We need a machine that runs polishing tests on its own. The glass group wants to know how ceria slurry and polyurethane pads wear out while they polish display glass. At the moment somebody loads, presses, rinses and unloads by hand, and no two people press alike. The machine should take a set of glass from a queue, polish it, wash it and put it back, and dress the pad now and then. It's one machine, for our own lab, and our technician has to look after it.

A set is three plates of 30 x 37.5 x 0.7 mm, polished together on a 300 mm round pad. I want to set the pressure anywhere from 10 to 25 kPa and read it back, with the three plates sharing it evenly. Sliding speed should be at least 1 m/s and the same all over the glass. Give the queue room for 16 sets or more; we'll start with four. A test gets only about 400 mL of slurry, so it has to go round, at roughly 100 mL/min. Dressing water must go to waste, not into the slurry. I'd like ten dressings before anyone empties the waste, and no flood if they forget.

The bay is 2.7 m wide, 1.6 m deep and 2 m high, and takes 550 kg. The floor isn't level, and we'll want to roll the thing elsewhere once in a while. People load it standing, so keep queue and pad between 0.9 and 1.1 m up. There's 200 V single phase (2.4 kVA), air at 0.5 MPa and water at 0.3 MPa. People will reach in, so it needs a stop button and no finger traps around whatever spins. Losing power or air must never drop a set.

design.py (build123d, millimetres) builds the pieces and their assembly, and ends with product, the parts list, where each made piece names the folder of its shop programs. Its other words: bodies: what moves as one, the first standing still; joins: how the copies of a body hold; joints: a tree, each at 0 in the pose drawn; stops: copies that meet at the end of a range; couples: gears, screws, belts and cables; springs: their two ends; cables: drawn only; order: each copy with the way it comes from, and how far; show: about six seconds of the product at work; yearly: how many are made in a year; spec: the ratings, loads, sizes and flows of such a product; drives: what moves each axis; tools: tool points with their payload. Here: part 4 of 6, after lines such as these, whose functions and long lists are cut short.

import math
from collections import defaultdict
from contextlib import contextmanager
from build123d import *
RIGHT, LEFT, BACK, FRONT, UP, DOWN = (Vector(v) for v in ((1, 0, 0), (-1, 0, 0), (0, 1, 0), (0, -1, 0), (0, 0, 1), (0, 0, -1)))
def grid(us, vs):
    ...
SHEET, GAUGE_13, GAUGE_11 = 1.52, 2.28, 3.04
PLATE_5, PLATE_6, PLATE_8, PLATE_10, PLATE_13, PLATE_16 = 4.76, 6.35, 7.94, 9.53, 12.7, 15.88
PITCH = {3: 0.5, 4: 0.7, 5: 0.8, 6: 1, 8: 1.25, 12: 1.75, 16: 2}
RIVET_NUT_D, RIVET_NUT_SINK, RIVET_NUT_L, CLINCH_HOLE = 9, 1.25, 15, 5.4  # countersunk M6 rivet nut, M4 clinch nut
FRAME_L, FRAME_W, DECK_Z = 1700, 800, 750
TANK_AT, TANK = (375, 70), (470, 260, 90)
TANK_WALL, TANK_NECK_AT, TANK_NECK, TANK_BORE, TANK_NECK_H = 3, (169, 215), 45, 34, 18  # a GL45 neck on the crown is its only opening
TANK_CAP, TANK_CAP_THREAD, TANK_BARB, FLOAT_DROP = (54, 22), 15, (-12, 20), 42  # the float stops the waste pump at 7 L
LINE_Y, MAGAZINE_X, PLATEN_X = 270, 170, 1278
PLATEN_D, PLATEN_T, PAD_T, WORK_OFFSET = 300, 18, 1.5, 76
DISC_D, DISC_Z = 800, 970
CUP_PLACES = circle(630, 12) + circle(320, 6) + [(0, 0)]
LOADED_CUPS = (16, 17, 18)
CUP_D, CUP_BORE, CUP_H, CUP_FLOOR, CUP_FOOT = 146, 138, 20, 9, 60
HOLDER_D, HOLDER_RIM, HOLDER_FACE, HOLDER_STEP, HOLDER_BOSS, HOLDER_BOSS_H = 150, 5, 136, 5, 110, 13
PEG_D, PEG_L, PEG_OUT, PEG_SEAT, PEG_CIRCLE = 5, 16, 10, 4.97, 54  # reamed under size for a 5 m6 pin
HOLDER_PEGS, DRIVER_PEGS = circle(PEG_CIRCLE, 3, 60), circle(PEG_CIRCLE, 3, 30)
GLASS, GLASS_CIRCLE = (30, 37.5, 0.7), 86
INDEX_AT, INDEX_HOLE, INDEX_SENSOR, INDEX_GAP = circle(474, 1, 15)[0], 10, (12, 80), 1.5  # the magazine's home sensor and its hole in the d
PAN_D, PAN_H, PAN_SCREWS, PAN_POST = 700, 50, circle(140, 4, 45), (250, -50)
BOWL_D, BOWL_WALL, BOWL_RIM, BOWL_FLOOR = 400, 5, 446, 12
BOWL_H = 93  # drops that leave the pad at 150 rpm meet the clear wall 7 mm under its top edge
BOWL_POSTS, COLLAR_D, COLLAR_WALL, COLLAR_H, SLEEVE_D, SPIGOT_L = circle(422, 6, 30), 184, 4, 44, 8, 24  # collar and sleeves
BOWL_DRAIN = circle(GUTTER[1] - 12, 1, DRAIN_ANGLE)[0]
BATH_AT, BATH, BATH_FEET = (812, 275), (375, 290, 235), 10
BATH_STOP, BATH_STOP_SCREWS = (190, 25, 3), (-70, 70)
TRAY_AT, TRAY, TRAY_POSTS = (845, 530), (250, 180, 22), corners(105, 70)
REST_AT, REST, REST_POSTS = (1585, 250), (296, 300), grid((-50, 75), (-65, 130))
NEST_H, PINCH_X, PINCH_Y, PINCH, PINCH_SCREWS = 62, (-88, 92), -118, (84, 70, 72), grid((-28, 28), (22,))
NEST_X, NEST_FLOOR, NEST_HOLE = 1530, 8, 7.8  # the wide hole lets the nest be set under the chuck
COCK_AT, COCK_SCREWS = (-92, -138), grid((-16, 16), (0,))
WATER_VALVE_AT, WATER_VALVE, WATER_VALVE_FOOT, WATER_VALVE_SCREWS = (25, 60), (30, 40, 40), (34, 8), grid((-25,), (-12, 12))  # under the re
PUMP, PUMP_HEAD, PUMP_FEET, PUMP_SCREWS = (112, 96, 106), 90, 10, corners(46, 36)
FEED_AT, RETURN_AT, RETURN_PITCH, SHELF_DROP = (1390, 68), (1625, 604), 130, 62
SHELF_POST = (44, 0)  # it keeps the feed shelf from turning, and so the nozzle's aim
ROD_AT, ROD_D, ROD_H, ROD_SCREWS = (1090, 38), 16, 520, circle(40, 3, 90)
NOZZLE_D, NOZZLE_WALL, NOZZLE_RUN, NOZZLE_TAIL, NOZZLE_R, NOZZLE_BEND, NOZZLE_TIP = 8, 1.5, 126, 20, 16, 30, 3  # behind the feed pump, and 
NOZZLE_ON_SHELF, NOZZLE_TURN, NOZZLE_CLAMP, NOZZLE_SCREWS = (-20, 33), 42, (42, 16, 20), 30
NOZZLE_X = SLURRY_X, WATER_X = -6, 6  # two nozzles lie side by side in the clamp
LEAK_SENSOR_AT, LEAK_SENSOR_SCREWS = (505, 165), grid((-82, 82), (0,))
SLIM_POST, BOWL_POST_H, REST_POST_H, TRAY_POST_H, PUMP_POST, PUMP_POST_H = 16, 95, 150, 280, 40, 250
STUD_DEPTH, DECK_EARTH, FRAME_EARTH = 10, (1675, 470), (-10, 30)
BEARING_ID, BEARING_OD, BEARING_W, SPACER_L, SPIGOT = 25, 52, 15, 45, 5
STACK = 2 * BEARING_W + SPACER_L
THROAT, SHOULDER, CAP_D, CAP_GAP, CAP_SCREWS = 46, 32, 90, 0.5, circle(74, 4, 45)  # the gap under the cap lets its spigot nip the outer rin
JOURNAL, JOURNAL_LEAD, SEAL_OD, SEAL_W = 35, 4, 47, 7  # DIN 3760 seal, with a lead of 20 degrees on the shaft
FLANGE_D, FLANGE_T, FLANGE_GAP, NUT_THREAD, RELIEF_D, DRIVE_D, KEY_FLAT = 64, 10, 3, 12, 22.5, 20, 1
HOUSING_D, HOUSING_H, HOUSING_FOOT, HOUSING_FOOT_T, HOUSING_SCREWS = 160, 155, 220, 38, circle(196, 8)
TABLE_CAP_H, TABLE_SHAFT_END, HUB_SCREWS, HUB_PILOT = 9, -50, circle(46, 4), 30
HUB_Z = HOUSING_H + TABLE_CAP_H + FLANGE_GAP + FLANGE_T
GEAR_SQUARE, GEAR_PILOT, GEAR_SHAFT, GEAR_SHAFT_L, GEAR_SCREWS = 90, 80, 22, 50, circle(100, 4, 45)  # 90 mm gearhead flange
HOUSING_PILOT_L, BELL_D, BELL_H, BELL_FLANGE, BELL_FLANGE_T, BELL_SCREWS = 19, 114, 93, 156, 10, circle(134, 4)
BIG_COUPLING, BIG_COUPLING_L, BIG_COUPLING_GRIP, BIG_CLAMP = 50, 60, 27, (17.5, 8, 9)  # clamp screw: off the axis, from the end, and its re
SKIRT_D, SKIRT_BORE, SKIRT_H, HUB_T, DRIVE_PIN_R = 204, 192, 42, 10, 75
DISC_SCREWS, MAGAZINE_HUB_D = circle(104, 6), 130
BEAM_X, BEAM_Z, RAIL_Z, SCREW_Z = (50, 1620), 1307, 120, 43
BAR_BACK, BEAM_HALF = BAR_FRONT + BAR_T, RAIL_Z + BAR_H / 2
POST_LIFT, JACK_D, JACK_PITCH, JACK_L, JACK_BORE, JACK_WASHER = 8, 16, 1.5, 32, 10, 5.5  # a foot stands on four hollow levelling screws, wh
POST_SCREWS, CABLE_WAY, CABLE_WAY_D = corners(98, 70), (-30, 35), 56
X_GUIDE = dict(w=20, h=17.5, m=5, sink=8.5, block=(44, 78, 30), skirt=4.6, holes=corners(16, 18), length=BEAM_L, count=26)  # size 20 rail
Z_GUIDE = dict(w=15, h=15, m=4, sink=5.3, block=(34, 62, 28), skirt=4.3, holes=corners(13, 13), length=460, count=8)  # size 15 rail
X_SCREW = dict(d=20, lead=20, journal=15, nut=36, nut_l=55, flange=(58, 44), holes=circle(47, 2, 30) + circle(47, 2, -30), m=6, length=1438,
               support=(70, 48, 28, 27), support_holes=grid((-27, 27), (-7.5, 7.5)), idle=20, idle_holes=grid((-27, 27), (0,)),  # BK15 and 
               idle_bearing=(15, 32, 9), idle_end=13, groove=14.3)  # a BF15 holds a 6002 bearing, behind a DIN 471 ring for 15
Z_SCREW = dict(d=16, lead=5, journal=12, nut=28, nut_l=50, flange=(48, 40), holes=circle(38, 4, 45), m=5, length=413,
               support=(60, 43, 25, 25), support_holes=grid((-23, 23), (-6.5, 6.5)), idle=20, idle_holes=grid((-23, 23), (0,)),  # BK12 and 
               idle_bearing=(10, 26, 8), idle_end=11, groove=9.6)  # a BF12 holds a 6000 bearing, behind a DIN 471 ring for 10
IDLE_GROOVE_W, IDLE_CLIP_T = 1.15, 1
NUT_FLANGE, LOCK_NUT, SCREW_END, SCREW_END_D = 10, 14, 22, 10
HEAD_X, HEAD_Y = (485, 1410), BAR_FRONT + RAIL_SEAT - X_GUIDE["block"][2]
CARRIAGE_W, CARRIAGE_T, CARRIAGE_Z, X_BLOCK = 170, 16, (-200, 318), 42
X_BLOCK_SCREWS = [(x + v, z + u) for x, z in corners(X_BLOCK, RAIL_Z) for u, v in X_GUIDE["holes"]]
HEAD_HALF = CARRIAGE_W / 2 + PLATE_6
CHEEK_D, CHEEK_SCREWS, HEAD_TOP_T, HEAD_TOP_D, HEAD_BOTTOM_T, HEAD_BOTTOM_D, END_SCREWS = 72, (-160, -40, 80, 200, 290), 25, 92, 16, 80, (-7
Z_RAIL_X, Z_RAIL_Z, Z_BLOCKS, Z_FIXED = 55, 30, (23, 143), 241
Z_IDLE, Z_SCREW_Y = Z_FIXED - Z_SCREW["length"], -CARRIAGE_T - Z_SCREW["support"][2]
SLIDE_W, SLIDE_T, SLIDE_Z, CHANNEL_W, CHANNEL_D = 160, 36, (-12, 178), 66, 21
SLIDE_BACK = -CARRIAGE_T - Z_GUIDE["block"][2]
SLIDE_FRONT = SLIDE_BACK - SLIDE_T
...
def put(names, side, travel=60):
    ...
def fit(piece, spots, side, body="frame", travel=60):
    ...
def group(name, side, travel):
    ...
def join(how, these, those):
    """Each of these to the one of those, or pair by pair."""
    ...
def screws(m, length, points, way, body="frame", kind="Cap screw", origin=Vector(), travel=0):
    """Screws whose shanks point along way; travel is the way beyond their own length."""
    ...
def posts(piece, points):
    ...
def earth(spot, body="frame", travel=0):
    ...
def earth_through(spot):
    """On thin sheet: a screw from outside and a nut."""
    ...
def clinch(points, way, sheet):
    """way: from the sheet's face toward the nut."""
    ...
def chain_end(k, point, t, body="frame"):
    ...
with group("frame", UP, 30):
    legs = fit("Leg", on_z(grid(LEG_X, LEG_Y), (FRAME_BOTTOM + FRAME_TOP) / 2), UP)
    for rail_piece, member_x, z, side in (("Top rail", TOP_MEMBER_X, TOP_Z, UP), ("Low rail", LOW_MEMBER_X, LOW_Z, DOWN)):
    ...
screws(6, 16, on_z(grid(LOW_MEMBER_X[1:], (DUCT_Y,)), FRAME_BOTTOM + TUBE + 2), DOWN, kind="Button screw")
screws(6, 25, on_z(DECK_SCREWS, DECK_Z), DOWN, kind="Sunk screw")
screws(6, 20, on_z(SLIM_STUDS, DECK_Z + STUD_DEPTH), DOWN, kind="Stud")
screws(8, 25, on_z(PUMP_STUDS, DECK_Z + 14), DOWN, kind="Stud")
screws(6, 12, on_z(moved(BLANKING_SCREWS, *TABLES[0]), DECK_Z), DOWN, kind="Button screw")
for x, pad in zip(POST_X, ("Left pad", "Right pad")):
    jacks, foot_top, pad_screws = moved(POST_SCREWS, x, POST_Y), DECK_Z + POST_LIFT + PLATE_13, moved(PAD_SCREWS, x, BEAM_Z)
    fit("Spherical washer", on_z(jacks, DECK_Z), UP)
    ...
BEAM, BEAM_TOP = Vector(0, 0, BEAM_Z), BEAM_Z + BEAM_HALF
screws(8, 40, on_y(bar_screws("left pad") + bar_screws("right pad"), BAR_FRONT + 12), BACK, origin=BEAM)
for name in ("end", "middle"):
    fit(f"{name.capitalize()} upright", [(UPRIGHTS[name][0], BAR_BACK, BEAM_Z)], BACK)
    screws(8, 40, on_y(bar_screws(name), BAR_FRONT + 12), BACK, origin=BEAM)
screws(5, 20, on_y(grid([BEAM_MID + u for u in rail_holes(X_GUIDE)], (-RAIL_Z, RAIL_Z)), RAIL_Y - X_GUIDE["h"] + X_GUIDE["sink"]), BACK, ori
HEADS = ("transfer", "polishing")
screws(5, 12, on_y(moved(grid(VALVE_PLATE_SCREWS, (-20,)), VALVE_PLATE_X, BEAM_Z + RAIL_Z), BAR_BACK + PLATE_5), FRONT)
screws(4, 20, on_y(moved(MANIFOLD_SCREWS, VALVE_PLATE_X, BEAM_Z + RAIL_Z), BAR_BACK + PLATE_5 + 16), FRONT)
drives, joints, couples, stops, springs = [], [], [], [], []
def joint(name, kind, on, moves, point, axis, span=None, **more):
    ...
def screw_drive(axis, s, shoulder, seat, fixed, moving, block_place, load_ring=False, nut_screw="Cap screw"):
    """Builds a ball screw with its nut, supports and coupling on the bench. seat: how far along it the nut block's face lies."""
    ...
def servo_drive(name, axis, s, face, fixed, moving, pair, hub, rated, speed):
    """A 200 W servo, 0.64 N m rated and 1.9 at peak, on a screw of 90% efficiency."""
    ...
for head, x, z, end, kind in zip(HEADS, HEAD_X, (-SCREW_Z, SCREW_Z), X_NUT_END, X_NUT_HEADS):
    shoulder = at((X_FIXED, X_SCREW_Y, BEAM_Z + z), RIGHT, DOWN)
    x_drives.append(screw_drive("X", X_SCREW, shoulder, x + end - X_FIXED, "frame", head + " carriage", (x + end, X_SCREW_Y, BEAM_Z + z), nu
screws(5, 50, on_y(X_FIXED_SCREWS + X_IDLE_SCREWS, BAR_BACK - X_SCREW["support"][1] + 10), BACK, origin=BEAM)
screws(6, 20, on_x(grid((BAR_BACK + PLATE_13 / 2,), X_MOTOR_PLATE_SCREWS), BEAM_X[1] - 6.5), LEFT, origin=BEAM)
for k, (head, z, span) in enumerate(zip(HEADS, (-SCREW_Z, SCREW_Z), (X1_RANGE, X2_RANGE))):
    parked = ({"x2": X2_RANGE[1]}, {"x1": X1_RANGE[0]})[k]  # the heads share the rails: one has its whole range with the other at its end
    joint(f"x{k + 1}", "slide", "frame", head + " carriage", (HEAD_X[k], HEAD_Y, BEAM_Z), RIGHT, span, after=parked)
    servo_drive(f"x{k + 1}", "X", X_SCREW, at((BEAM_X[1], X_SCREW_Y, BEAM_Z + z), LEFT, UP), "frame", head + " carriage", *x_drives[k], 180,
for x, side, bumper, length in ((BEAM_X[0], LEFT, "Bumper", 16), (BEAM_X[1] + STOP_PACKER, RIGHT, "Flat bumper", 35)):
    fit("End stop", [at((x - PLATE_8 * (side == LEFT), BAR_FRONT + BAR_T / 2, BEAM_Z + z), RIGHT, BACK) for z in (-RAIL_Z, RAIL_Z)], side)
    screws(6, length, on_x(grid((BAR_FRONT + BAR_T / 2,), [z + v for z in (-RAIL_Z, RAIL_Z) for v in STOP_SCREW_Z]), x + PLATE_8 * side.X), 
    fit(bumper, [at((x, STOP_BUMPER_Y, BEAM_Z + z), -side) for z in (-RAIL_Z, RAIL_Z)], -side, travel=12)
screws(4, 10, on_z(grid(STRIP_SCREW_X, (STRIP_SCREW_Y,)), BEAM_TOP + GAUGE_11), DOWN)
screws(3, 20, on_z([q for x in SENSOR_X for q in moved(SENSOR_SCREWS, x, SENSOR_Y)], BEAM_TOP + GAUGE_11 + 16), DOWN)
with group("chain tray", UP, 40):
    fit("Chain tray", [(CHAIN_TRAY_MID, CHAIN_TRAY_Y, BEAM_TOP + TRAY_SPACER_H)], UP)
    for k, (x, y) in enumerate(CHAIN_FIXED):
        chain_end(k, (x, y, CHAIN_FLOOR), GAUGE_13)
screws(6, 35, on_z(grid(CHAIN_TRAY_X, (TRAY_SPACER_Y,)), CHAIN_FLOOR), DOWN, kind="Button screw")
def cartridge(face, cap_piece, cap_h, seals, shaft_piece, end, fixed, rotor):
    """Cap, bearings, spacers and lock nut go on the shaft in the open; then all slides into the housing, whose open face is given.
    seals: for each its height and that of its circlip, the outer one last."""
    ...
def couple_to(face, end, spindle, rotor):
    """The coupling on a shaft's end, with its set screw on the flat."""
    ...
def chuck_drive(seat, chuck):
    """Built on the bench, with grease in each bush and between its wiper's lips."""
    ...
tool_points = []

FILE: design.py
for k, (head, x) in enumerate(zip(HEADS, HEAD_X)):
    carriage, slide, o = head + " carriage", head + " slide", Vector(x, HEAD_Y, BEAM_Z)
    fit("Carriage", [o], FRONT, carriage)
    screws(5, 16, on_y(X_BLOCK_SCREWS, 5.5 - CARRIAGE_T), BACK, carriage, origin=o)
    screws(5, 20, on_y(x_nut_screws(k), 5.5 - CARRIAGE_T), BACK, carriage, origin=o)
    fit("Sensor dog", [at(o + (DOG_X[k], 0, 0), BACK, LEFT)], UP, carriage, 200)
    screws(4, 10, on_y(grid(DOG_X[k:k + 1], DOG_SCREWS), GAUGE_13), FRONT, carriage, origin=o)
    fit("Z rail", [at(o + (u, -CARRIAGE_T, Z_RAIL_Z), FRONT, RIGHT) for u in (-Z_RAIL_X, Z_RAIL_X)], FRONT, carriage)
    screws(4, 20, on_y(Z_RAIL_SCREWS, Z_GUIDE["sink"] - Z_GUIDE["h"] - CARRIAGE_T), BACK, carriage, origin=o)
    fit("Z block", [at(o + p, FRONT, RIGHT) for p in on_y(grid((-Z_RAIL_X, Z_RAIL_X), Z_BLOCKS), -CARRIAGE_T)], UP, slide, 300)
    pair, hub = screw_drive("Z", Z_SCREW, Location(o + (0, Z_SCREW_Y, Z_FIXED)), Z_NUT_TOP - Z_FIXED, carriage, slide, o + (0, Z_SCREW_Y, Z_NUT_TOP), k == 1)
    screws(5, 45, on_y(Z_SUPPORT_SCREWS, 10 - Z_SCREW["support"][1] - CARRIAGE_T), BACK, carriage, origin=o)
    with group(head + " top", UP, 130):
        fit("Head top", [o + (0, 0, CARRIAGE_Z[1])], UP, carriage)
        fit("Short post", [o + (*Z_STOP_AT, CARRIAGE_Z[1] - BOWL_POST_H)], DOWN, carriage)
        screws(6, 30, on_z([Z_STOP_AT], CARRIAGE_Z[1] + HEAD_TOP_T - 6.5), DOWN, carriage, origin=o)
        upper = fit("Bumper", [at(o + (*Z_STOP_AT, CARRIAGE_Z[1] - BOWL_POST_H), DOWN)], DOWN, carriage, 12)
    screws(6, 30, on_z(grid(END_SCREWS, (-CARRIAGE_T / 2,)), CARRIAGE_Z[1] + HEAD_TOP_T - 6.5), DOWN, carriage, origin=o)
    earth(Pos(o + (*HEAD_EARTH, CARRIAGE_Z[1] + HEAD_TOP_T)), carriage)
    fit("Cable clip", [o + (*CLIP_AT, CARRIAGE_Z[1] + HEAD_TOP_T)], UP, carriage)
    screws(5, 10, [(CLIP_AT[0] + CLIP_TAB, CLIP_AT[1], CARRIAGE_Z[1] + HEAD_TOP_T + 3)], DOWN, carriage, "Button screw", o)
    joint(f"z{k + 1}", "slide", carriage, slide, o + (0, SLIDE_BACK, Z_NUT_TOP), UP, Z_RANGE, after={f"x{k + 1}": BATH_AT[0] - x})  # the whole stroke is free over the bath
    servo_drive(f"z{k + 1}", "Z", Z_SCREW, at(o + (0, Z_SCREW_Y, CARRIAGE_Z[1] + HEAD_TOP_T), DOWN, LEFT), carriage, slide, pair, hub, 720, 50)
    fit("Head bottom", [o + (0, 0, CARRIAGE_Z[0])], DOWN, carriage)
    screws(6, 20, on_z(grid(END_SCREWS, (-CARRIAGE_T / 2,)), CARRIAGE_Z[0] - HEAD_BOTTOM_T + 6.5), UP, carriage, origin=o, travel=40)
    lower = fit("Bumper", [o + (*Z_STOP_AT, CARRIAGE_Z[0])], UP, carriage, 12)
    for u, side in ((-HEAD_HALF, LEFT), (CARRIAGE_W / 2, RIGHT)):
        fit("Head cheek", [o + (u, 0, 0)], side, carriage, 20)
        screws(5, 16, on_x(grid((-CARRIAGE_T / 2,), CHEEK_SCREWS), side.X * HEAD_HALF), -side, carriage, origin=o)
    outer = (LEFT, RIGHT)[k]
    fit("Lift sensor", [at(o + spot, -outer) for spot in on_x(Z_SENSOR_AT, outer.X * (SLIDE_W / 2 + Z_SENSOR_GAP))], outer, carriage, 15)
    fit("Lift sensor nut", [at(o + spot, outer) for spot in on_x(Z_SENSOR_AT, outer.X * HEAD_HALF)], outer, carriage, 15)
    for piece, spot, size, m, pattern in (("Sensor box", SENSOR_BOX_AT, SENSOR_BOX, 4, SENSOR_BOX_SCREWS), ("Head sensor", HEAD_SENSOR_AT, HEAD_SENSOR, 3, HEAD_SENSOR_SCREWS))[:k + 1]:
        fit(piece, [at(o + on_y([spot], 0)[0], BACK, RIGHT)], BACK, carriage, 20)
        screws(m, 25, on_y(moved(pattern, *spot), size[2]), FRONT, carriage, origin=o)
    bracket = ("Short chain bracket", "Long chain bracket")[k]
    fit(bracket, [at((x + BRACKET_X, HEAD_Y + bracket_reach(k) / 2, BEAM_Z + BRACKET_Z), DOWN, BACK)], BACK, carriage)
    screws(5, 12, on_y(moved(BRACKET_SCREWS, BRACKET_X, BRACKET_Z), GAUGE_11), FRONT, carriage, origin=o)
    chain_end(k, (x + BRACKET_X, CHAIN_Y[k], BEAM_Z + BRACKET_Z), GAUGE_11, carriage)

    plate = fit("Slide", [o + (0, SLIDE_BACK, 0)], FRONT, slide)
    stops += [{"joint": f"z{k + 1}", "at": z, "between": plate + bumper} for z, bumper in zip(Z_RANGE, (lower, upper))]
    screws(4, 30, on_y(Z_BLOCK_SCREWS, SLIDE_FRONT + 10), BACK, slide, origin=o)
    screws(5, 20, on_y(Z_NUT_HOLES, SLIDE_FRONT + 5.5), BACK, slide, origin=o)
    fit("Chuck valve", [at(o + (0, SLIDE_FRONT, VALVE_Z), FRONT, RIGHT)], FRONT, slide)
    screws(4, 25, on_y(moved(VALVE_SCREWS, 0, VALVE_Z), SLIDE_FRONT - 14), BACK, slide, origin=o)

    arm = o + (0, TOOL_Y, SLIDE_Z[0])
    seat, tool = arm - (0, 0, TOOL_DROP), ("transfer slide", "spindle")[k]
    with group(head + " arm", FRONT, 60):
        if k == 0:
            fit("Transfer arm", [arm], UP, slide)
            fit("Gripper column", [seat], DOWN, slide)
            screws(5, 25, on_z(COLUMN_SCREWS, ARM_T), DOWN, slide, origin=arm)
            fit("Air fitting", [at(seat + (0, COLUMN_D / 2 - PORT_SINK, COLUMN_PORT_Z), BACK)], BACK, slide, 12)
            side_piece, side_screws, levels = "Gusset", ARM_SIDE_SCREWS[1:], ARM_LEVELS[:1]
        else:
            fit("Spindle housing", [at(arm, DOWN, LEFT)], UP, slide)
            face, end = at(arm - (0, 0, SPINDLE_HOUSING_H), DOWN, LEFT), -SPINDLE_HOUSING_H - SPINDLE_END
            spindle = cartridge(face, "Feed cap", FEED_CAP_H, list(zip(FEED_SEALS, (FEED_SEALS[0] - CLIP_T, FEED_GROOVES[1]))), "Spindle shaft", end, slide, "spindle")
            fit("Air fitting", [at(arm + (0, CAP_D / 2 - PORT_SINK, -SPINDLE_HOUSING_H - FEED_PORT_Z), BACK)], BACK, slide, 12)
            fit("Spindle floor", [arm], UP, slide, 80)
            screws(6, 25, on_z(CAP_SCREWS, ARM_T), DOWN, slide, origin=arm)
            hub = couple_to(face, end, spindle, "spindle")
            with group("spindle motor", UP, 60):
                fit("Spindle roof", [arm + (0, 0, ARM_H - ARM_T)], UP, slide)
                flange = at(arm + (0, 0, ARM_H), DOWN, LEFT)
                motor = put(add("Spindle motor", [flange], slide) + add("Spindle motor shaft", [flange], "spindle")
                            + add("Spindle motor plug", [at(arm + (GEAR_SQUARE / 2, 0, ARM_H + 78), RIGHT, BACK)], slide), UP)
                screws(6, 25, on_z(GEAR_SCREWS, ARM_H - ARM_T), UP, slide, origin=arm)
                earth(Pos(arm + (*ROOF_EARTH, ARM_H)), slide)
            join("clamp", hub, motor[1:2])
            joint("spindle", "hinge", slide, "spindle", seat, UP)
            drives.append({"joint": "spindle", "by": motor[:2], "rated": 8.6, "peak": 12.9, "speed": 900})  # 0.64 N m through 15:1 at 90%
            side_piece, side_screws, levels = "Arm cheek", ARM_SIDE_SCREWS, ARM_LEVELS
        fit("Arm plate", [o + (0, SLIDE_FRONT, SLIDE_Z[0])], BACK, slide)
        screws(5, 16, on_y(grid(ARM_END_SCREWS, levels), ARM_L + ARM_PLATE_T - 5.5), FRONT, slide, origin=arm)
        for side in (LEFT, RIGHT):
            fit(side_piece, [arm + side * ARM_CHEEK_X], side, slide)
            screws(5, 20, on_x(grid(side_screws, levels), side.X * (ARM_W / 2 + PLATE_10)), -side, slide, origin=arm)
        screws(5, 16, on_y(ARM_CHEEK_SCREWS, ARM_L + ARM_PLATE_T - 5.5), FRONT, slide, origin=arm)
        if k == 1:
            fit("Arm cover", [at(arm - (0, ARM_NOSE, 0), FRONT, RIGHT)], FRONT, slide)
            screws(4, 10, on_y(grid(COVER_SCREWS, ARM_LEVELS), -ARM_NOSE - GAUGE_13), BACK, slide, origin=arm)
        jaw_bodies = [f"{head} jaw {n}" for n in (1, 2, 3)]
        jaw_places = [Pos(seat) * Rot(0, 0, a) for a in JAW_ANGLES]
        fit("O-ring", [seat - (0, 0, (3 + CHUCK_RECESS) / 2)], DOWN, tool, 10)
        chuck = put(add("Chuck body", [seat], tool) + [add("Chuck jaw", [p], b)[0] for p, b in zip(jaw_places, jaw_bodies)], DOWN)
        screws(5, 35, on_z(CHUCK_SCREWS, 5.5 - CHUCK_H), UP, tool, origin=seat)
        for place, body, jaw in zip(jaw_places, jaw_bodies, chuck[1:]):
            fit("Claw", [place * Pos(0, 0, -JAW_DROP)], DOWN, body)
            screws(4, 16, [(place * Pos(u, 0, -JAW_DROP - CLAW_ARM)).position for u in JAW_SCREWS], UP, body)
            joint(body, "slide", tool, body, (place * Pos(24, 0, -23)).position, -place.x_axis.direction, (0, JAW_STROKE))
            drives.append({"joint": body, "by": [chuck[0], jaw], "rated": 60, "peak": 60, "speed": 30})
        if k == 1:
            chuck_drive(seat, chuck[:1])
    screws(6, 25, on_y(moved(ARM_SCREWS, 0, SLIDE_Z[0]), ARM_BACK), BACK, slide, origin=o)
    tool_points.append({"on": chuck[0], "at": list(seat - (0, 0, JAW_DROP + CLAW_H)), "payload_kg": 2})
between = fit("Bumper", [at((HEAD_X[0] + HEAD_HALF, HEAD_Y + CHEEK_BUMPER[0], BEAM_Z + CHEEK_BUMPER[1]), RIGHT)], RIGHT, "transfer carriage", 12)
stops += [{"joint": "x1", "at": X1_RANGE[0], "between": ["Head cheek-1", "Bumper-1"]}, {"joint": "x1", "at": X1_RANGE[1], "between": between + ["Head cheek-3"]},
          {"joint": "x2", "at": X2_RANGE[0], "between": ["Head cheek-3"] + between}, {"joint": "x2", "at": X2_RANGE[1], "between": ["Head cheek-4", "Flat bumper-1"]}]

# ---- Magazine and platen drives
for name, (x, y), rated, speed in zip(("magazine", "platen"), TABLES, (54, 17), (30, 900)):  # 0.64 N m through 100:1 at 85%, 1.27 N m through 15:1 at 90%
    o = Vector(x, y, DECK_Z)
    face, end = Location(o + (0, 0, HOUSING_H)), TABLE_SHAFT_END - HOUSING_H
    with group(name + " spindle", UP, 100):
        fit("Table housing", [o], UP)
        spindle = cartridge(face, "Table cap", TABLE_CAP_H, [(TABLE_CAP_H - SEAL_W, None)], "Table shaft", end, "frame", name)
        hub = couple_to(face, end, spindle, name)
    screws(8, 50, on_z(HOUSING_SCREWS, HOUSING_FOOT_T), DOWN, origin=o, travel=170)
    under = o - (0, 0, PLATE_13 + BELL_H)
    with group(name + " drive", DOWN, 80):
        fit("Bell housing", [under], UP)
        motor = put(add(f"{name.capitalize()} gearhead", [under]) + add(f"{name.capitalize()} gear shaft", [under], name)
                    + add(f"{name.capitalize()} servo", [under - (0, 0, TABLE_GEAR_L)]), DOWN)
        screws(6, 20, on_z(GEAR_SCREWS, -10), UP, origin=under, travel=290)
    screws(8, 20, on_z(BELL_SCREWS, BELL_H - BELL_FLANGE_T), UP, origin=under)
    join("clamp", hub, motor[1:2])
    joint(name, "hinge", "frame", name, o + (0, 0, HUB_Z), UP)
    drives.append({"joint": name, "by": motor[:2], "rated": rated, "peak": 3 * rated, "speed": speed})

# ---- Bowl
o, BOWL_Z = Vector(*TABLES[1], 0), DECK_Z + BOWL_POST_H
posts("Short post", moved(BOWL_POSTS, *TABLES[1]))
with group("bowl", UP, 90):
    floor = fit("Bowl floor", [o + (0, 0, BOWL_Z)], UP)
    join("glue", fit("Bowl wall", [o + (0, 0, BOWL_Z + BOWL_FLOOR)], UP) + fit("Bowl collar", [o + (0, 0, BOWL_Z + BOWL_FLOOR)], UP), floor)
    join("glue", fit("Drain spigot", [o + (*BOWL_DRAIN, BOWL_Z)], DOWN), floor)
fit("Sleeve", [o + p for p in on_z(BOWL_POSTS, BOWL_Z)], UP, travel=BOWL_FLOOR + BOWL_H + 5)
fit("Washer", [o + p for p in on_z(BOWL_POSTS, BOWL_Z + BOWL_FLOOR)], UP, travel=BOWL_H + 5)
screws(6, 25, on_z(BOWL_POSTS, BOWL_Z + BOWL_FLOOR + 1.6), DOWN, kind="Button screw", origin=o, travel=80)

# ---- Platen
o = Vector(*TABLES[1], DECK_Z + HUB_Z)
platen_hub = fit("Platen hub", [o], UP, "platen", 80)
screws(6, 20, on_z(HUB_SCREWS, HUB_T + 1), DOWN, "platen", origin=o)
join("press", fit("Drive pin", [o + (DRIVE_PIN_R, 0, 1)], UP, "platen"), platen_hub)
platen = fit("Platen", [o + (0, 0, HUB_T)], UP, "platen", 20)
join("rests", platen, platen_hub)
join("glue", fit("Pad", [o + (0, 0, HUB_T + PLATEN_T)], UP, "platen", 10), platen)
PAD_Z = DECK_Z + HUB_Z + HUB_T + PLATEN_T + PAD_T

# ---- Pumps
posts("Pump post", PUMP_STUDS)
posts("Shelf post", moved([SHELF_POST], *FEED_AT))
FILTER_Z = 872
join("clamp", fit("Slurry filter", [(*PUMP_STUDS[0], FILTER_Z)], UP, travel=160), ["Pump post-1"])
SHELF_Z = DECK_Z + PUMP_POST_H + GAUGE_11
PUMPS = [FEED_AT] + moved(grid((-RETURN_PITCH / 2, RETURN_PITCH / 2), (0,)), *RETURN_AT)
NOZZLE_AT = Pos(*moved([NOZZLE_ON_SHELF], *FEED_AT)[0], SHELF_Z - GAUGE_11 - NOZZLE_CLAMP[2] / 2) * Rot(0, 0, NOZZLE_TURN)
with group("feed shelf", UP, 70):
    fit("Feed shelf", [at((*FEED_AT, SHELF_Z), DOWN, BACK)], UP)
    fit("Nozzle clamp", [NOZZLE_AT], DOWN)
    screws(4, 10, on_z(moved(NOZZLE_HOLES, *FEED_AT), SHELF_Z), DOWN)
    fit("Nozzle", [NOZZLE_AT * Pos(x, 0, 0) for x in NOZZLE_X], NOZZLE_AT.y_axis.direction, travel=35)
    screws(5, 6, [(NOZZLE_AT * Pos(x, 0, -NOZZLE_D / 2 - 6)).position for x in NOZZLE_X], UP, kind="Set screw")
fit("Return shelf", [at((*RETURN_AT, SHELF_Z), DOWN, BACK)], UP, travel=70)
screws(8, 20, on_z(PUMP_STUDS, SHELF_Z), DOWN)
screws(6, 16, on_z(moved([SHELF_POST], *FEED_AT), SHELF_Z), DOWN)
PUMP_AXIS_Z = SHELF_Z + PUMP_FEET + PUMP[2] / 2 + 5
for x, y in PUMPS:
    front = at((x, y - PUMP[1] / 2, PUMP_AXIS_Z), FRONT, RIGHT)
    put(add("Pump case", [(x, y, SHELF_Z)]) + add("Pump head", [front]) + add("Pump cover", [front]), UP, 12)
    for point in on_z(moved(PUMP_SCREWS, x, y), SHELF_Z - GAUGE_11):
        over_bowl = math.dist(TABLES[1], (point.X, point.Y)) < BOWL_D / 2
        screws(4, 10, [point], UP, travel=20 if over_bowl else 60)


# ---- Magazine
def pegs(place, disc_name, body="frame"):
    join("press", fit("Drive peg", [place * Pos(spot) for spot in on_z(HOLDER_PEGS, HOLDER_RIM + PEG_OUT - PEG_L)], place.z_axis.direction, body, 15), disc_name)


def holder(name, place, body):
    with group(name, UP, 25):
        disc_name = fit("Holder", [place], UP, body)
        pegs(place, disc_name, body)
        glass = [place * Rot(0, 0, a) * Pos(GLASS_CIRCLE / 2, 0, -HOLDER_STEP) for a in (0, 120, 240)]
        join("glue", fit("Glass plate", glass, -place.z_axis.direction, body), disc_name)
    return disc_name


o = Vector(*TABLES[0], DECK_Z + HOUSING_H)
posts("Pan post", moved([PAN_POST], *TABLES[0]))
with group("guard pan", UP, 50):
    floor = fit("Pan floor", [o], UP)
    join("weld", fit("Pan wall", [o + (0, 0, SHEET)], UP), floor)
    INDEX_FACE = Vector(*moved([INDEX_AT], *TABLES[0])[0], DISC_Z - INDEX_GAP)
    fit("Index sensor", [INDEX_FACE], UP, travel=20)
    fit("Index sensor nut", [o + (*INDEX_AT, SHEET)], UP, travel=70)
    fit("Index sensor nut", [at(o + (*INDEX_AT, 0), DOWN)], DOWN, travel=20)
screws(5, 10, on_z(PAN_SCREWS, SHEET), DOWN, kind="Button screw", origin=o)
screws(6, 10, on_z([PAN_POST], SHEET), DOWN, kind="Button screw", origin=o, travel=50)
o = Vector(*TABLES[0], 0)
fit("Magazine hub", [o + (0, 0, DECK_Z + HUB_Z)], UP, "magazine")
screws(6, 30, on_z(HUB_SCREWS, DECK_Z + HUB_Z + 21), DOWN, "magazine", origin=o)
carrier = fit("Magazine disc", [o + (0, 0, DISC_Z)], UP, "magazine", 20)
screws(6, 20, on_z(DISC_SCREWS, DISC_Z + PLATE_8), DOWN, "magazine", "Sunk screw", o)
cups = fit("Cup", [o + p for p in on_z(CUP_PLACES, DISC_Z + PLATE_8)], UP, "magazine", 20)
join("rests", cups, carrier)
CUP_TOP = DISC_Z + PLATE_8 + CUP_H
for n in LOADED_CUPS:
    join("rests", holder(f"holder in cup {n + 1}", Location(o + (*CUP_PLACES[n], CUP_TOP)), "magazine"), [cups[n]])

# ---- Bath, drip tray and rest stand
fit("Bath stop", [Pos(BATH_AT[0], y, DECK_Z) * Rot(0, 0, a) for y, a in zip(BATH_STOP_Y, (180, 0))], UP)
screws(5, 12, on_z(BATH_STOP_HOLES, DECK_Z + BATH_STOP[2]), DOWN, kind="Button screw")
o = Vector(*BATH_AT, DECK_Z)
front = at(o + (5, -BATH[1] / 2, 128), FRONT, RIGHT)
bath = put(add("Bath", [o]) + add("Bath panel", [front]) + add("Bath display", [front * Pos(0, 34, 2)]) + add("Bath keys", [front * Pos(0, -4, 2)])
           + add("Bath tap", [at(o + (BATH[0] / 2, -100, 45), RIGHT, BACK)]), UP, 30)
join("rests", bath[:1], ["Deck-1"])
posts("Tray post", moved(TRAY_POSTS, *TRAY_AT))
TRAY_Z = DECK_Z + TRAY_POST_H
tray = fit("Drip tray", [(*TRAY_AT, TRAY_Z)], UP, travel=20)
fit("Nylon washer", on_z(moved(TRAY_POSTS, *TRAY_AT), TRAY_Z + SHEET), UP, travel=25)
screws(6, 12, on_z(moved(TRAY_POSTS, *TRAY_AT), TRAY_Z + SHEET + 1.6), DOWN, kind="Button screw", travel=25)
join("rests", holder("washed holder", at((*TRAY_AT, TRAY_Z + SHEET + HOLDER_RIM + HOLDER_BOSS_H), DOWN), "frame"), tray)

posts("Rest post", moved(REST_POSTS, *REST_AT))
o = Vector(*REST_AT, DECK_Z + REST_POST_H)
with group("rest stand", UP, 20):
    fit("Rest plate", [o], UP)
    fit("Pinch valve", [o + (x, PINCH_Y, PLATE_10) for x in PINCH_X], UP)
    screws(4, 16, on_z(PINCH_HOLES, 0), UP, origin=o)
    put(add("Drain cock", [o + (*COCK_AT, 0)]) + add("Cock handle", [o + (*COCK_AT, 0)]), DOWN)
    screws(4, 16, on_z(moved(COCK_SCREWS, *COCK_AT), -8), UP, origin=o)
    fit("Water valve", [o + (*WATER_VALVE_AT, 0)], DOWN)
    screws(4, 16, on_z(moved(WATER_VALVE_SCREWS, *WATER_VALVE_AT), -WATER_VALVE_FOOT[1]), UP, origin=o)
    nest = fit("Dresser nest", [o + (*NEST_ON_REST, PLATE_10)], UP)
    fit("Wide washer", [o + (*NEST_ON_REST, PLATE_10 + NEST_FLOOR)], UP)
    screws(6, 20, on_z([NEST_ON_REST], PLATE_10 + NEST_FLOOR + 1.6), DOWN, kind="Button screw", origin=o, travel=50)
screws(6, 20, on_z(REST_POSTS, PLATE_10), DOWN, kind="Sunk screw", origin=o)
NEST_TOP = DECK_Z + REST_POST_H + PLATE_10 + NEST_H
with group("dresser", UP, 20):
    dresser = fit("Dresser", [(NEST_X, LINE_Y, NEST_TOP)], UP)
    pegs(Pos(NEST_X, LINE_Y, NEST_TOP), dresser)
    join("glue", fit("Abrasive disc", [(NEST_X, LINE_Y, NEST_TOP - HOLDER_STEP - 0.5)], DOWN), dresser)
join("rests", dresser, nest)

o = Vector(*ROD_AT, DECK_Z)
fit("Rod foot", [o], UP)
screws(5, 16, on_z(ROD_SCREWS, 6), DOWN, origin=o)
fit("Stand rod", [o], UP)
screws(5, 6, [(0, -ROD_D / 2 - 6, 19)], BACK, kind="Set screw", origin=o)
fit("Leak sensor", [(*LEAK_SENSOR_AT, DECK_Z)], FRONT, travel=100)
screws(5, 12, on_z(moved(LEAK_SENSOR_SCREWS, *LEAK_SENSOR_AT), DECK_Z + 3), DOWN, kind="Button screw")
earth(Pos(*DECK_EARTH, DECK_Z))

BOX_REAR = BAR_BACK + PLATE_13
BOX_FACE = at((BOX_AT[0], BOX_REAR - BOX[2], BOX_AT[1]), FRONT, RIGHT)
on_face = lambda points, z=0: [BOX_FACE * Pos(u, v, z) for u, v in points]
fit("Box arm", [at((0, BOX_REAR + PLATE_10, BOX_ARM_Z), FRONT, RIGHT)], BACK)
screws(8, 20, on_y(BEAM_ARM_HOLES, BOX_REAR + PLATE_10), FRONT, origin=BEAM)
with group("box back", FRONT, 60):
    back = fit("Box back", [BOX_FACE * Pos(0, 0, -BOX[2])], FRONT)
    for way in (UP, DOWN):
        clinch(on_z(moved(grid(BOX_SCREWS, (-14,)), BOX_AT[0], BOX_REAR), BOX_AT[1] - way.Z * (BOX_INSIDE[1] / 2 - GAUGE_13)), way, back)
screws(6, 10, on_y(moved(BOX_ARM_SCREWS, *BOX_AT), BOX_REAR - GAUGE_13), BACK, kind="Button screw")
BOX_GLAND_AT, BOX_TERMINALS_AT = on_z(moved([BOX_GLAND, BOX_TERMINALS], BOX_AT[0], BOX_REAR - BOX[2]), BOX_AT[1] - BOX[1] / 2)

with group("operator panel", FRONT, 60):
    fit("Box front", [BOX_FACE * Rot(0, 180, 0)], FRONT)
    side = Vector(BOX_AT[0] - BOX[0] / 2, BOX_REAR - BOX[2] + 20, BOX_AT[1])
    fit("Box handle", [at(side, LEFT, FRONT)], LEFT)
    screws(4, 8, [(SHEET, 0, v) for v in HANDLE_SCREWS], LEFT, kind="Button screw", origin=side)
    fit("Gland", [at(BOX_GLAND_AT, DOWN)], DOWN)
    fit("Gland nut", [BOX_GLAND_AT + (0, 0, SHEET)], UP, travel=15)
    fit("Terminal block", [BOX_TERMINALS_AT + (0, 0, SHEET)], UP, travel=10)
    screws(4, 12, on_z(BOX_TERMINAL_SCREWS, 0), UP, kind="Button screw", origin=BOX_TERMINALS_AT)
    fit("Stop nut", [BOX_TERMINALS_AT + spot for spot in on_z(BOX_TERMINAL_SCREWS, SHEET + 3)], UP)
    screen = put(add("Touch panel", on_face([SCREEN_AT])) + add("Touch screen", on_face([SCREEN_AT])), FRONT)
    join("glue", screen[1:], screen[:1])
    for spot in DIAL_AT:
        put(add("Speed dial", on_face([spot])) + add("Speed display", on_face([spot])), FRONT, 100)
    fixing = moved(SCREEN_SCREWS, *SCREEN_AT) + [q for spot in DIAL_AT for q in moved(DIAL_SCREWS, *spot)]
    screws(4, 6, [p.position for p in on_face(fixing, -SHEET)], FRONT, kind="Button screw")
    for piece, spot in zip(("Start button", "Selector", "Stop button"), BUTTON_AT):
        fit(piece, on_face([spot]), FRONT)
    fit("Button nut", on_face(BUTTON_AT, -SHEET - 5), BACK)
for way in (UP, DOWN):
    screws(4, 8, on_z(moved(grid(BOX_SCREWS, (-14,)), BOX_AT[0], BOX_REAR), BOX_AT[1] - way.Z * BOX[1] / 2), way, kind="Button screw")

# ---- Control cabinet, with the slurry station on it
CABINET_TOP, CABINET_REAR = CABINET_FEET + CABINET[2] + GAUGE_13, CABINET_AT[1] + CABINET[1] / 2
WALL = at((CABINET_AT[0] - CABINET[0] / 2, CABINET_AT[1], CABINET_FEET + CABINET[2] / 2), RIGHT, BACK)
on_wall = lambda points, z: [WALL * Pos(u, v, z) for u, v in points]
PANEL_FACE, COVER_FACE = SHEET + PANEL_GAP + PLATE_5, CABINET[0] + GASKET_SEATED
CABINET_GLAND_AT, CORD_GLAND, ONE_CABLE = on_y(moved(CABINET_GLANDS, CABINET_AT[0], CABINET_FEET), CABINET_REAR), 9, (0, 3, 4, 5, 6)
BACK_EARTH_AT = at((CABINET_AT[0] + BACK_EARTH[0], CABINET_REAR - SHEET, WALL.position.Z + BACK_EARTH[1]), FRONT, LEFT)
COVER_EARTH_AT = at((WALL * Pos(*COVER_EARTH, COVER_FACE)).position, LEFT, DOWN)
SWITCH_AT = at((CABINET_AT[0] + MAIN_SWITCH[0], CABINET_REAR, CABINET_FEET + MAIN_SWITCH[1]), BACK, RIGHT)
with group("cabinet", FRONT, 100):
    shell = fit("Cabinet shell", [WALL], UP)
    cabinet_floor = fit("Cabinet pan", [at((*CABINET_AT, CABINET_FEET), UP, FRONT)], DOWN)
    back = fit("Cabinet back", [at((CABINET_AT[0], CABINET_REAR, CABINET_FEET + CABINET[2] / 2), FRONT, RIGHT)], BACK)
    side = fit("Cabinet frame", on_wall([(0, 0)], CABINET[0] - SHEET), RIGHT)
    cabinet_top = fit("Cabinet top", [(*CABINET_AT, CABINET_TOP - GAUGE_13)], UP)
    for wall in (shell, back, side):
        join("weld", cabinet_floor + cabinet_top, wall)
    join("weld", back + side, shell)
    join("weld", back, side)
    clinch([p.position for p in on_wall(CABINET_SCREWS, CABINET[0] - SHEET)], LEFT, side)
    earth_through(BACK_EARTH_AT)
    join("glue", fit("Cabinet foot", on_z(moved(FOOT_SCREWS, *CABINET_AT), CABINET_FEET), DOWN, travel=5), cabinet_floor)
    fit("Panel pillar", on_wall(PANEL_SCREWS, SHEET), RIGHT)
    screws(6, 10, [p.position for p in on_wall(PANEL_SCREWS, 0)], RIGHT, kind="Button screw")
    fit("Gear panel", on_wall([(0, 0)], SHEET + PANEL_GAP), RIGHT, travel=CABINET[0])
    screws(6, 12, [p.position for p in on_wall(PANEL_SCREWS, PANEL_FACE)], LEFT, kind="Button screw")
    for name, (*_, spots) in GEAR.items():
        fit(name, on_wall(spots, PANEL_FACE), RIGHT)
        screws(4, 8, [p.position for p in on_wall(gear_screws(name), PANEL_FACE + 3)], LEFT, kind="Button screw")
    earth(*on_wall([PANEL_EARTH], PANEL_FACE))
    for n, p in enumerate(CABINET_GLAND_AT):
        fit("Cord grip" if n == CORD_GLAND else "Gland" if n in ONE_CABLE else "Multiple gland", [at(p, BACK)], BACK)
    fit("Gland nut", [at(p - (0, SHEET, 0), FRONT) for p in CABINET_GLAND_AT], FRONT, travel=15)
    fit("Main switch", [SWITCH_AT], FRONT)
    fit("Switch handle", [SWITCH_AT], BACK)
    with group("side cover", RIGHT, 20):
        cover = fit("Cabinet cover", on_wall([(0, 0)], COVER_FACE), RIGHT)
        join("glue", fit("Cover gasket", on_wall([(0, 0)], COVER_FACE - GASKET_T), LEFT), cover)
        earth_through(COVER_EARTH_AT)
    screws(4, 8, [p.position for p in on_wall(CABINET_SCREWS, COVER_FACE + SHEET)], LEFT, kind="Button screw")
mat = fit("Spill mat", [(*MAT_AT, CABINET_TOP)], UP)
join("rests", mat, cabinet_top)
o = Vector(*STIRRER_AT, CABINET_TOP + MAT[2])
front = at(o + (0, -STIRRER[1] / 2, STIRRER[2] / 2), FRONT, RIGHT)
stirrer = put(add("Stirrer", [o]) + add("Stirrer knob", [front * Pos(u, 0, 0) for u in STIRRER_KNOBS]) + add("Stirrer display", [front * Pos(-48, 2, 0)]), UP)
join("press", stirrer[1:3], stirrer[:1])
join("glue", stirrer[3:], stirrer[:1])
BEAKER_AT = o + (0, 10, STIRRER[2] + 3)
beaker = fit("Beaker", [BEAKER_AT], UP)
join("rests", beaker, stirrer[:1])
join("rests", fit("Stir bar", [BEAKER_AT + (0, 0, BEAKER_FLOOR)], UP, travel=BEAKER[1]), beaker)
o = Vector(*BALANCE_AT, CABINET_TOP + MAT[2])
balance = put(add("Balance", [o]) + add("Balance display", [at(o + (0, -BALANCE[1] / 2, BALANCE[2] / 2 - 4), FRONT, RIGHT)])
              + add("Balance pan", [o + (-10, -10, BALANCE[2] + 10)]), UP)
join("rests", stirrer[:1] + balance[:1], mat)

PLUG_AT, COUPLER_AT = Vector(1800, 220, 0), Vector(1270, 790, 9.5)
fit("Mains plug", [Pos(PLUG_AT) * Rot(0, 0, 90)], UP)
fit("Air coupler", [at(COUPLER_AT, RIGHT, BACK)], BACK)
WATER_COUPLER_AT = COUPLER_AT + (230, 0, 0)
fit("Water coupler", [at(WATER_COUPLER_AT, RIGHT, BACK)], BACK)


# ======================================================== Bill of materials

ALLOY, STEEL, MILD_SHEET, STAINLESS = "aluminium 6061-T6", "mild steel S235", "steel DC01", "stainless steel 304"
CREAM, WHITE, GREY, CHROMATE, BLACK = "#e8e4d4 paint", "#eeede8 paint", "#bdbab2 paint", "#a39a4a zinc steel", "#17181a plastic"
MADE = [
    (STEEL, CREAM, ["Leg", "Top rail", "Low rail", "Cross member", "Foot plate", "Caster plate", "Post", "Post foot", "Post cap", "Left pad", "Right pad",
                    "End upright", "Middle upright", "Box arm"]),
    (ALLOY, WHITE, ["Deck", "Transfer arm"]),
    (ALLOY, CREAM, ["Lower bar", "Upper bar"]),
    (ALLOY, "aluminium", ["X motor plate", "X nut block", "Tray spacer", "Carriage", "Head cheek", "Head top", "Head bottom", "Slide", "Z nut block", "Arm plate",
                          "Spindle floor", "Spindle roof", "Arm cheek", "Gusset", "Gripper column", "Table housing", "Spindle housing", "Table cap",
                          "Feed cap", "Bell housing", "Pump post", "Magazine hub", "Magazine disc", "Platen hub", "Bath stop", "Rest plate", "Dresser nest",
                          "Rod foot", "Nozzle clamp", "Stop packer", "Caster packer"]),
    (STAINLESS, "stainless steel", ["End stop", "Short chain bracket", "Long chain bracket", "Claw", "Driver", "Load spring", "Peg spring", "Outer spacer", "Inner spacer",
                                    "Short post", "Rest post", "Pan post", "Tray post", "Platen", "Holder", "Pan floor", "Pan wall", "Drip tray", "Feed shelf",
                                    "Return shelf", "Shelf post", "Stand rod", "Nozzle"]),
    ("stainless steel 420", "stainless steel", ["Table shaft", "Spindle shaft", "Plunger", "Sprung peg"]),
    (MILD_SHEET, CREAM, ["Tank tray", "Tray end"]),
    (MILD_SHEET, CHROMATE, ["Chain tray", "Sensor strip", "Sensor dog"]),
    (STEEL, CHROMATE, ["Valve plate"]),
    (MILD_SHEET, GREY, ["Box front", "Box back"]),
    (MILD_SHEET, WHITE, ["Arm cover", "Cabinet shell", "Cabinet back", "Cabinet pan", "Cabinet top", "Cabinet frame", "Cabinet cover"]),
    ("aluminium 5052-H32", "aluminium", ["Gear panel"]),
    ("HDPE", "#f0eee6 plastic", ["Riser"]),
    ("PP", "#1640c8 plastic", ["Cup"]),
    ("PP", "#fafafa plastic", ["Spill mat"]),
    ("acrylic", "clear", ["Bowl floor", "Bowl wall", "Bowl collar", "Drain spigot"]),
    ("foam", "black rubber", ["Cover gasket"]),
    ("foam", "#f0d2b8 plastic", ["Pad"]),
]
pieces = {name: {"folder": name.lower().replace(" ", "_"), "material": material, "finish": finish} for material, finish, names in MADE for name in names}
pieces["Dresser"] = dict(pieces["Holder"])
pieces["Table shaft"]["threads"] = pieces["Spindle shaft"]["threads"] = [
    {"male": True, "d": BEARING_ID, "pitch": 1.5, "from": [0, 0, -SPIGOT - STACK - NUT_THREAD + 1.25], "to": [0, 0, -SPIGOT - STACK - 1]}]


def threads(d, points, way, depth, male=False, pitch=None):
    return [{"male": male, "d": d, "pitch": pitch or PITCH[d], "from": list(Vector(p)), "to": list(Vector(p) + way * depth)} for p in points]


def buy(name, *parts):
    """parts: (piece, finish, grams[, threads]) of one bought unit."""
    for piece, finish, grams, *tapped in parts:
        pieces[piece] = {"bought": name, "finish": finish, "grams": grams, **({"threads": tapped[0]} if tapped else {})}


ORIGIN, BRIGHT, BLACKENED = [(0, 0, 0)], "stainless steel", "blackened steel"
pieces.update(hardware)
pieces.update({"Foot nut": {"bought": "ISO4032 M16"}, "Washer": {"bought": "ISO7089 M6"}, "Drive pin": {"bought": "ISO2338 8x16", "finish": BRIGHT},
               "Nylon washer": {"bought": "NYLON M6"}, "Earth nut": {"bought": "ISO4032 M5"}, "Stop nut": {"bought": "ISO10511 M4"}, "Clinch nut": {"bought": "CLINCH M4"}, "O-ring": {"bought": "ORING 16x1.5"},
               "Cabinet foot": {"bought": "FOOT 30x10"}, "Dowel": {"bought": "ISO2338 8x20", "finish": BRIGHT}, "Drive peg": {"bought": "ISO2338 5x16", "finish": BRIGHT},
               "Jack nut": {"bought": "ISO4035 M16x1.5"}})
pieces["Foot plate"]["threads"] = threads(16, ORIGIN, UP, PLATE_16)
pieces["Post foot"]["threads"] = threads(JACK_D, on_z(POST_SCREWS, 0), UP, PLATE_13, pitch=JACK_PITCH)
buy("angular contact ball bearing 7205 B, 25 x 52 x 15, sealed, matched for light preload", ("Bearing inner ring", "steel", 45), ("Bearing outer ring", "steel", 85))
for piece, guide, grams in (("Plunger", PLUNGER_GUIDE, (0.8, 0.7)), ("Peg", PEG_GUIDE, (0.4, 0.3))):
    buy("flanged plain bush {bore} x {seat} x {length}, filled PEEK, for wet and dirty running".format(**guide), (piece + " bush", "#2a2a2c plastic", grams[0]))
    buy("double-lip rod wiper {bore} x {mouth} x {wiper}, FKM, low friction".format(**guide), (piece + " wiper", "black rubber", grams[1]))
    pieces[piece + " wiper"]["material"] = "rubber FKM"
buy("hollow levelling screw M16 x 1.5 x 32, for an M8 screw", ("Jack screw", BRIGHT, 29, threads(JACK_D, ORIGIN, UP, JACK_L, True, JACK_PITCH)))
buy("spherical washer with cone seat DIN 6319 C and D, 8.4", ("Spherical washer", BRIGHT, 7))
buy("self-locking bearing nut M25 x 1.5", ("Lock nut", BRIGHT, 32, threads(BEARING_ID, ORIGIN, UP, 8.2, pitch=1.5)))
buy("countersunk rivet nut M6 x 15", ("Rivet nut", "zinc steel", 3.5, threads(6, [(0, 0, -6)], DOWN, RIVET_NUT_L - 6)))
buy("circlip DIN 472 47 x 1.75", ("Circlip", BRIGHT, 6))
buy("wide washer ISO 7093 M6", ("Wide washer", BRIGHT, 3))
buy("cable clip 24 mm", ("Cable clip", BLACK, 5))
buy("radial lip seal 35 x 47 x 7, FKM, with dust lip, for 1 MPa", ("Lip seal", "black rubber", 10))
buy("levelling foot M16 x 130, 70 mm pad", ("Levelling foot", BRIGHT, 430, threads(16, [(0, 0, 32)], UP, FOOT_STEM[1] - 32, True)))
buy("caster with brake, 135 mm rubber wheel, 200 kg", ("Caster fork", "zinc steel", 1350), ("Caster hub", "zinc steel", 300), ("Caster tyre", "black rubber", 350))
for axis, guide, s, size, grams in (("X", X_GUIDE, X_SCREW, "15", (3470, 300, 3500, 420, 480, 110, 335, 15)), ("Z", Z_GUIDE, Z_SCREW, "12", (670, 180, 660, 220, 350, 70, 270, 10))):
    lock = (s["journal"], [(0, 0, s["support"][3])], UP, LOCK_NUT)
    buy(f"linear guide HGH{guide['w']}CA, rail {guide['length']} mm", (f"{axis} rail", BRIGHT, grams[0]),
        (f"{axis} block", BRIGHT, grams[1], threads(guide["m"], on_z(guide["holes"], guide["block"][2]), DOWN, guide["m"] + 1)))
    buy(f"ball screw {s['d']} x {s['lead']} with flange nut", (f"{axis} screw", "steel", grams[2], threads(*lock, True, 1)), (f"{axis} nut", "steel", grams[3]))
    buy(f"support unit BK{size}, paired angular contact bearings", (f"{axis} fixed support", BLACKENED, grams[4]), (f"{axis} fixed race", "steel", grams[5], threads(*lock, False, 1)))
    buy(f"support unit BF{size}, floating ball bearing " + "{} x {} x {}".format(*s["idle_bearing"]), (f"{axis} idle support", BLACKENED, grams[6]), (f"{axis} idle race", "steel", grams[7]))
    buy(f"circlip DIN 471 {s['idle_bearing'][0]} x {IDLE_CLIP_T}", (f"{axis} idle clip", BLACKENED, 0.5))
    pieces[f"{axis} idle clip"].update(material="spring steel", flexible=True)
buy("AC servo motor 200 V 200 W, absolute encoder", ("X servo", BLACK, 750), ("X servo rotor", "steel", 170))
buy("AC servo motor 200 V 200 W, absolute encoder, 24 V holding brake", ("Z servo", BLACK, 1150), ("Z servo rotor", "steel", 170))
buy("AC servo gear motor 200 V 200 W, planetary 100:1, 3 arcmin, absolute encoder", ("Magazine gearhead", "#8d9094 paint", 3600), ("Magazine gear shaft", "steel", 600), ("Magazine servo", BLACK, 900))
buy("AC servo gear motor 200 V 400 W, planetary 15:1, encoder", ("Platen gearhead", "#6d7074 paint", 3600), ("Platen gear shaft", "steel", 600), ("Platen servo", "#55585c paint", 1400))
buy("brushless gear motor 200 V 200 W, planetary 15:1, Hall sensors", ("Spindle motor", "#c4c1b6 paint", 3600, threads(6, on_z(GEAR_SCREWS, 0), DOWN, 14)),
    ("Spindle motor shaft", "steel", 600), ("Spindle motor plug", BLACK, 20))
buy("jaw coupling 34 mm with clamp hubs, 10 x 14", ("Servo coupling", "aluminium", 80))
buy("jaw coupling 50 mm with clamp hubs, 20 x 22 with keyway", ("Gear coupling", "aluminium", 260, threads(6, [(DRIVE_D / 2, 0, COUPLING_SCREW_Z)], RIGHT, (BIG_COUPLING - DRIVE_D) / 2)))
buy("tension and compression load cell 500 N, through-hole, flange to flange",
    ("Load ring", BRIGHT, 150, threads(5, on_z(LOAD_RING_SCREWS, 0), UP, LOAD_RING_FLANGE) + threads(5, on_z(Z_SCREW["holes"], LOAD_RING_T), DOWN, LOAD_RING_FLANGE)))
buy("three-jaw air gripper 70 mm, single-acting cylinder, spring to close", ("Chuck body", "#77787a paint", 420, threads(5, on_z(DRIVER_SCREWS, -CHUCK_H), UP, 10)),
    ("Chuck jaw", BRIGHT, 28, threads(4, on_z(grid(JAW_SCREWS, (0,)), -JAW_DROP), UP, 10)))
buy("solenoid valve 3/2, 24 V 1 W, venting when off, with regulator and pressure switch", ("Chuck valve", "#948270 paint", 420))
buy("air valve manifold, four stations and four sensor inputs, 24 V 4 W", ("Valve manifold", "#c9c9c4 plastic", 600))
buy("push-in air fitting M6 x 6 with captive sealing ring", ("Air fitting", "chrome", 6, threads(6, ORIGIN, DOWN, 5, True)))
buy("rubber bumper 20 x 15, M6 stud", ("Bumper", "black rubber", 12, threads(6, ORIGIN, DOWN, 6, True)))
buy("rubber bumper 20 x 6, M6 stud", ("Flat bumper", "black rubber", 8, threads(6, ORIGIN, DOWN, 6, True)))
buy("inductive limit sensor 24 V, 5 mm range", ("Limit sensor", "#27306e plastic", 20))
for piece, (d, length), grams in (("Lift sensor", Z_SENSOR, 10), ("Index sensor", INDEX_SENSOR, 35)):
    buy(f"inductive sensor M{d} x 1, 24 V, 2 mm range on aluminium", (piece, BRIGHT, grams, threads(d, ORIGIN, DOWN, length, True, 1)))
    buy(f"thin nut M{d} x 1", (piece + " nut", BRIGHT, d / 3, threads(d, ORIGIN, UP, 4, pitch=1)))
buy("photoelectric sensor 24 V, background suppression, set to 130 mm", ("Head sensor", BLACK, 20))
buy("sensor and valve terminal box 24 V, four ways", ("Sensor box", BLACK, 40))
for piece, inside in zip(("Chain end", "Wide chain end"), CHAIN_INSIDE):
    buy(f"cable chain end bracket, {inside} x {CHAIN_INSIDE_H} inside", (piece, BLACK, 30))
buy("slotted wiring duct 60 x 60, PVC", ("Wiring duct", "#6f7378 plastic", 520))
buy("wiring duct cover 60, PVC", ("Duct lid", "#85888c plastic", 260))
buy("waste tank 8 L, HDPE, GL45 neck", ("Waste tank", "#3b3d40 plastic", 1100, threads(TANK_NECK, on_z([TANK_NECK_AT], TANK[2] + TANK_NECK_H), DOWN, TANK_CAP_THREAD, True, 4)))
buy("vented waste cap GL45 with a barb for 6.4 mm hose and a float switch 24 V 0.5 A", ("Tank cap", BLACK, 70, threads(TANK_NECK, ORIGIN, DOWN, TANK_CAP_THREAD, pitch=4)))
buy("spot leak sensor 24 V, self-adhesive", ("Drip sensor", BLACK, 15))
buy("ultrasonic cleaner 10 L, 200 V 240 W", ("Bath", BRIGHT, 8200), ("Bath panel", BLACK, 60), ("Bath display", "#e4ecf4 plastic", 10), ("Bath keys", "#b9c9dc plastic", 10), ("Bath tap", BLACK, 60))
buy("peristaltic pump 24 V 20 W, 300 mL/min", ("Pump case", "#8c887c paint", 1400, threads(4, on_z(PUMP_SCREWS, 0), UP, 10)), ("Pump head", "#121640 plastic", 160), ("Pump cover", "#5560b4 plastic", 30))
buy("pinch valve 24 V 8 W, 10 mm tube", ("Pinch valve", "#aeaca8 paint", 650, threads(4, on_z(PINCH_SCREWS, 0), UP, 10)))
buy("drain cock with Y outlet for 6.4 mm hose, PP", ("Drain cock", "#f2f2f2 plastic", 45), ("Cock handle", "#c0281e plastic", 6))
buy("water solenoid valve 24 V 5 W, normally closed, with a 150 mL/min flow regulator, for 8 mm tube and 6.4 mm hose", ("Water valve", BLACK, 190))
buy("inline strainer with post clip", ("Slurry filter", "#e6e6ec plastic", 70))
buy("leak sensor with amplifier, 24 V", ("Leak sensor", BLACK, 220))
buy("touch panel 10.4 inch, 24 V 15 W", ("Touch panel", BLACK, 1500, threads(4, on_z(SCREEN_SCREWS, 0), UP, 7)), ("Touch screen", "#4c4e54 plastic", 150))
buy("speed setter with display, 24 V 3 W", ("Speed dial", BLACK, 330, threads(4, on_z(DIAL_SCREWS, 0), UP, 7)), ("Speed display", "#c8ccd8 plastic", 10))
for piece, name, finish in (("Start button", "push button", "#12784a plastic"), ("Selector", "selector switch", BLACK), ("Stop button", "emergency stop, two NC contacts", "#c81e28 plastic")):
    buy(f"{name} 22 mm, 24 V 2 A", (piece, finish, 45, threads(22, ORIGIN, DOWN, 14, True, 1)))
buy("rotary main switch, two poles, 250 V 20 A", ("Main switch", BLACK, 110, threads(22, ORIGIN, UP, 8, True, 1)))
buy("lockable switch handle M22 x 1", ("Switch handle", "#c81e28 plastic", 25, threads(22, ORIGIN, UP, 9, pitch=1)))
buy("ring nut M22 x 1", ("Button nut", BLACK, 3, threads(22, ORIGIN, UP, 5, pitch=1)))
buy("cable gland M25 x 1.5", ("Gland", BLACK, 18, threads(25, ORIGIN, DOWN, 9, True, 1.5)))
buy("multiple cable gland M25 x 1.5, with a sealing insert for up to four cables of 3 to 8 mm", ("Multiple gland", BLACK, 20, threads(25, ORIGIN, DOWN, 9, True, 1.5)))
buy("cord grip gland M25 x 1.5 with strain relief", ("Cord grip", BLACK, 20, threads(25, ORIGIN, DOWN, 9, True, 1.5)))
buy("push-in rubber cable bush 56 mm", ("Cable bush", "black rubber", 14))
buy("toothed lock washer DIN 6798 M5", ("Toothed washer", "zinc steel", 0.3))
buy("spacer sleeve 6.2 x 8 x 12", ("Sleeve", BRIGHT, 1.9))
buy("gland lock nut M25 x 1.5", ("Gland nut", BLACK, 3, threads(25, ORIGIN, UP, 5, pitch=1.5)))
buy("bar handle 100 mm, M4", ("Box handle", BRIGHT, 110, threads(4, on_z(grid((0,), HANDLE_SCREWS), 0), UP, 9)))
buy("hexagon pillar M6 x 20", ("Panel pillar", "zinc steel", 18, threads(6, ORIGIN, UP, PANEL_GAP)))
for piece, name, grams in (("Servo amplifier", "servo amplifier 200 V 400 W", 1000), ("Controller", "programmable controller 24 V, 8 axes, 32 inputs, 2 analogue inputs, 16 outputs of 2 A", 650),
                           ("Power supply", "power supply 200 V to 24 V 10 A", 1000), ("Safety relay", "safety relay 24 V, two channels", 300),
                           ("Breaker", "earth leakage breaker 200 V 15 A, 30 mA", 400), ("Mains filter", "mains filter 250 V 16 A", 450),
                           ("Contactor", "contactor 20 A, 24 V coil", 380), ("Terminal block", "terminal block 20 A with earth bar", 250),
                           ("Fuse block", "fuse block 24 V, three ways of 4 A", 90), ("Cell amplifier", "load cell amplifier 24 V, 5 V bridge supply, 0 to 10 V out", 90),
                           ("Brake relay", "brake relay 24 V 2 A with surge diode", 60)):
    buy(name, (piece, "#d9d9d4 plastic", grams))
buy("magnetic stirrer 200 V 10 W", ("Stirrer", "#e2e0d6 paint", 1300), ("Stirrer knob", "#1c2030 plastic", 5), ("Stirrer display", BLACK, 5))
buy("glass beaker 1.5 L", ("Beaker", "clear", 330))
buy("octagonal stir bar 8 x 25, PTFE", ("Stir bar", "#fafafa plastic", 5))
buy("electronic balance 3 kg, 200 V 5 W", ("Balance", "#dedbd2 plastic", 1900), ("Balance display", BLACK, 30), ("Balance pan", "chrome", 250))
buy("mains plug 250 V 20 A with earth", ("Mains plug", BLACK, 80))
buy("ring terminal M5 for 2.5 mm2", ("Earth lug", "brass", 2))
buy("quick air coupler for 8 mm tube", ("Air coupler", "chrome", 45))
buy("quick water coupler for 8 mm tube, non-return", ("Water coupler", BRIGHT, 45))
buy("self-adhesive silicon carbide disc 125 mm, 80 grit", ("Abrasive disc", "#3a3a3c plastic", 8))
buy("display glass 30 x 37.5 x 0.7", ("Glass plate", "clear", 2))
pieces["Lip seal"]["material"] = "rubber FKM"
pieces["Circlip"].update(material="stainless spring steel 301", flexible=True)
pieces["Beaker"]["material"] = pieces["Glass plate"]["material"] = "glass"
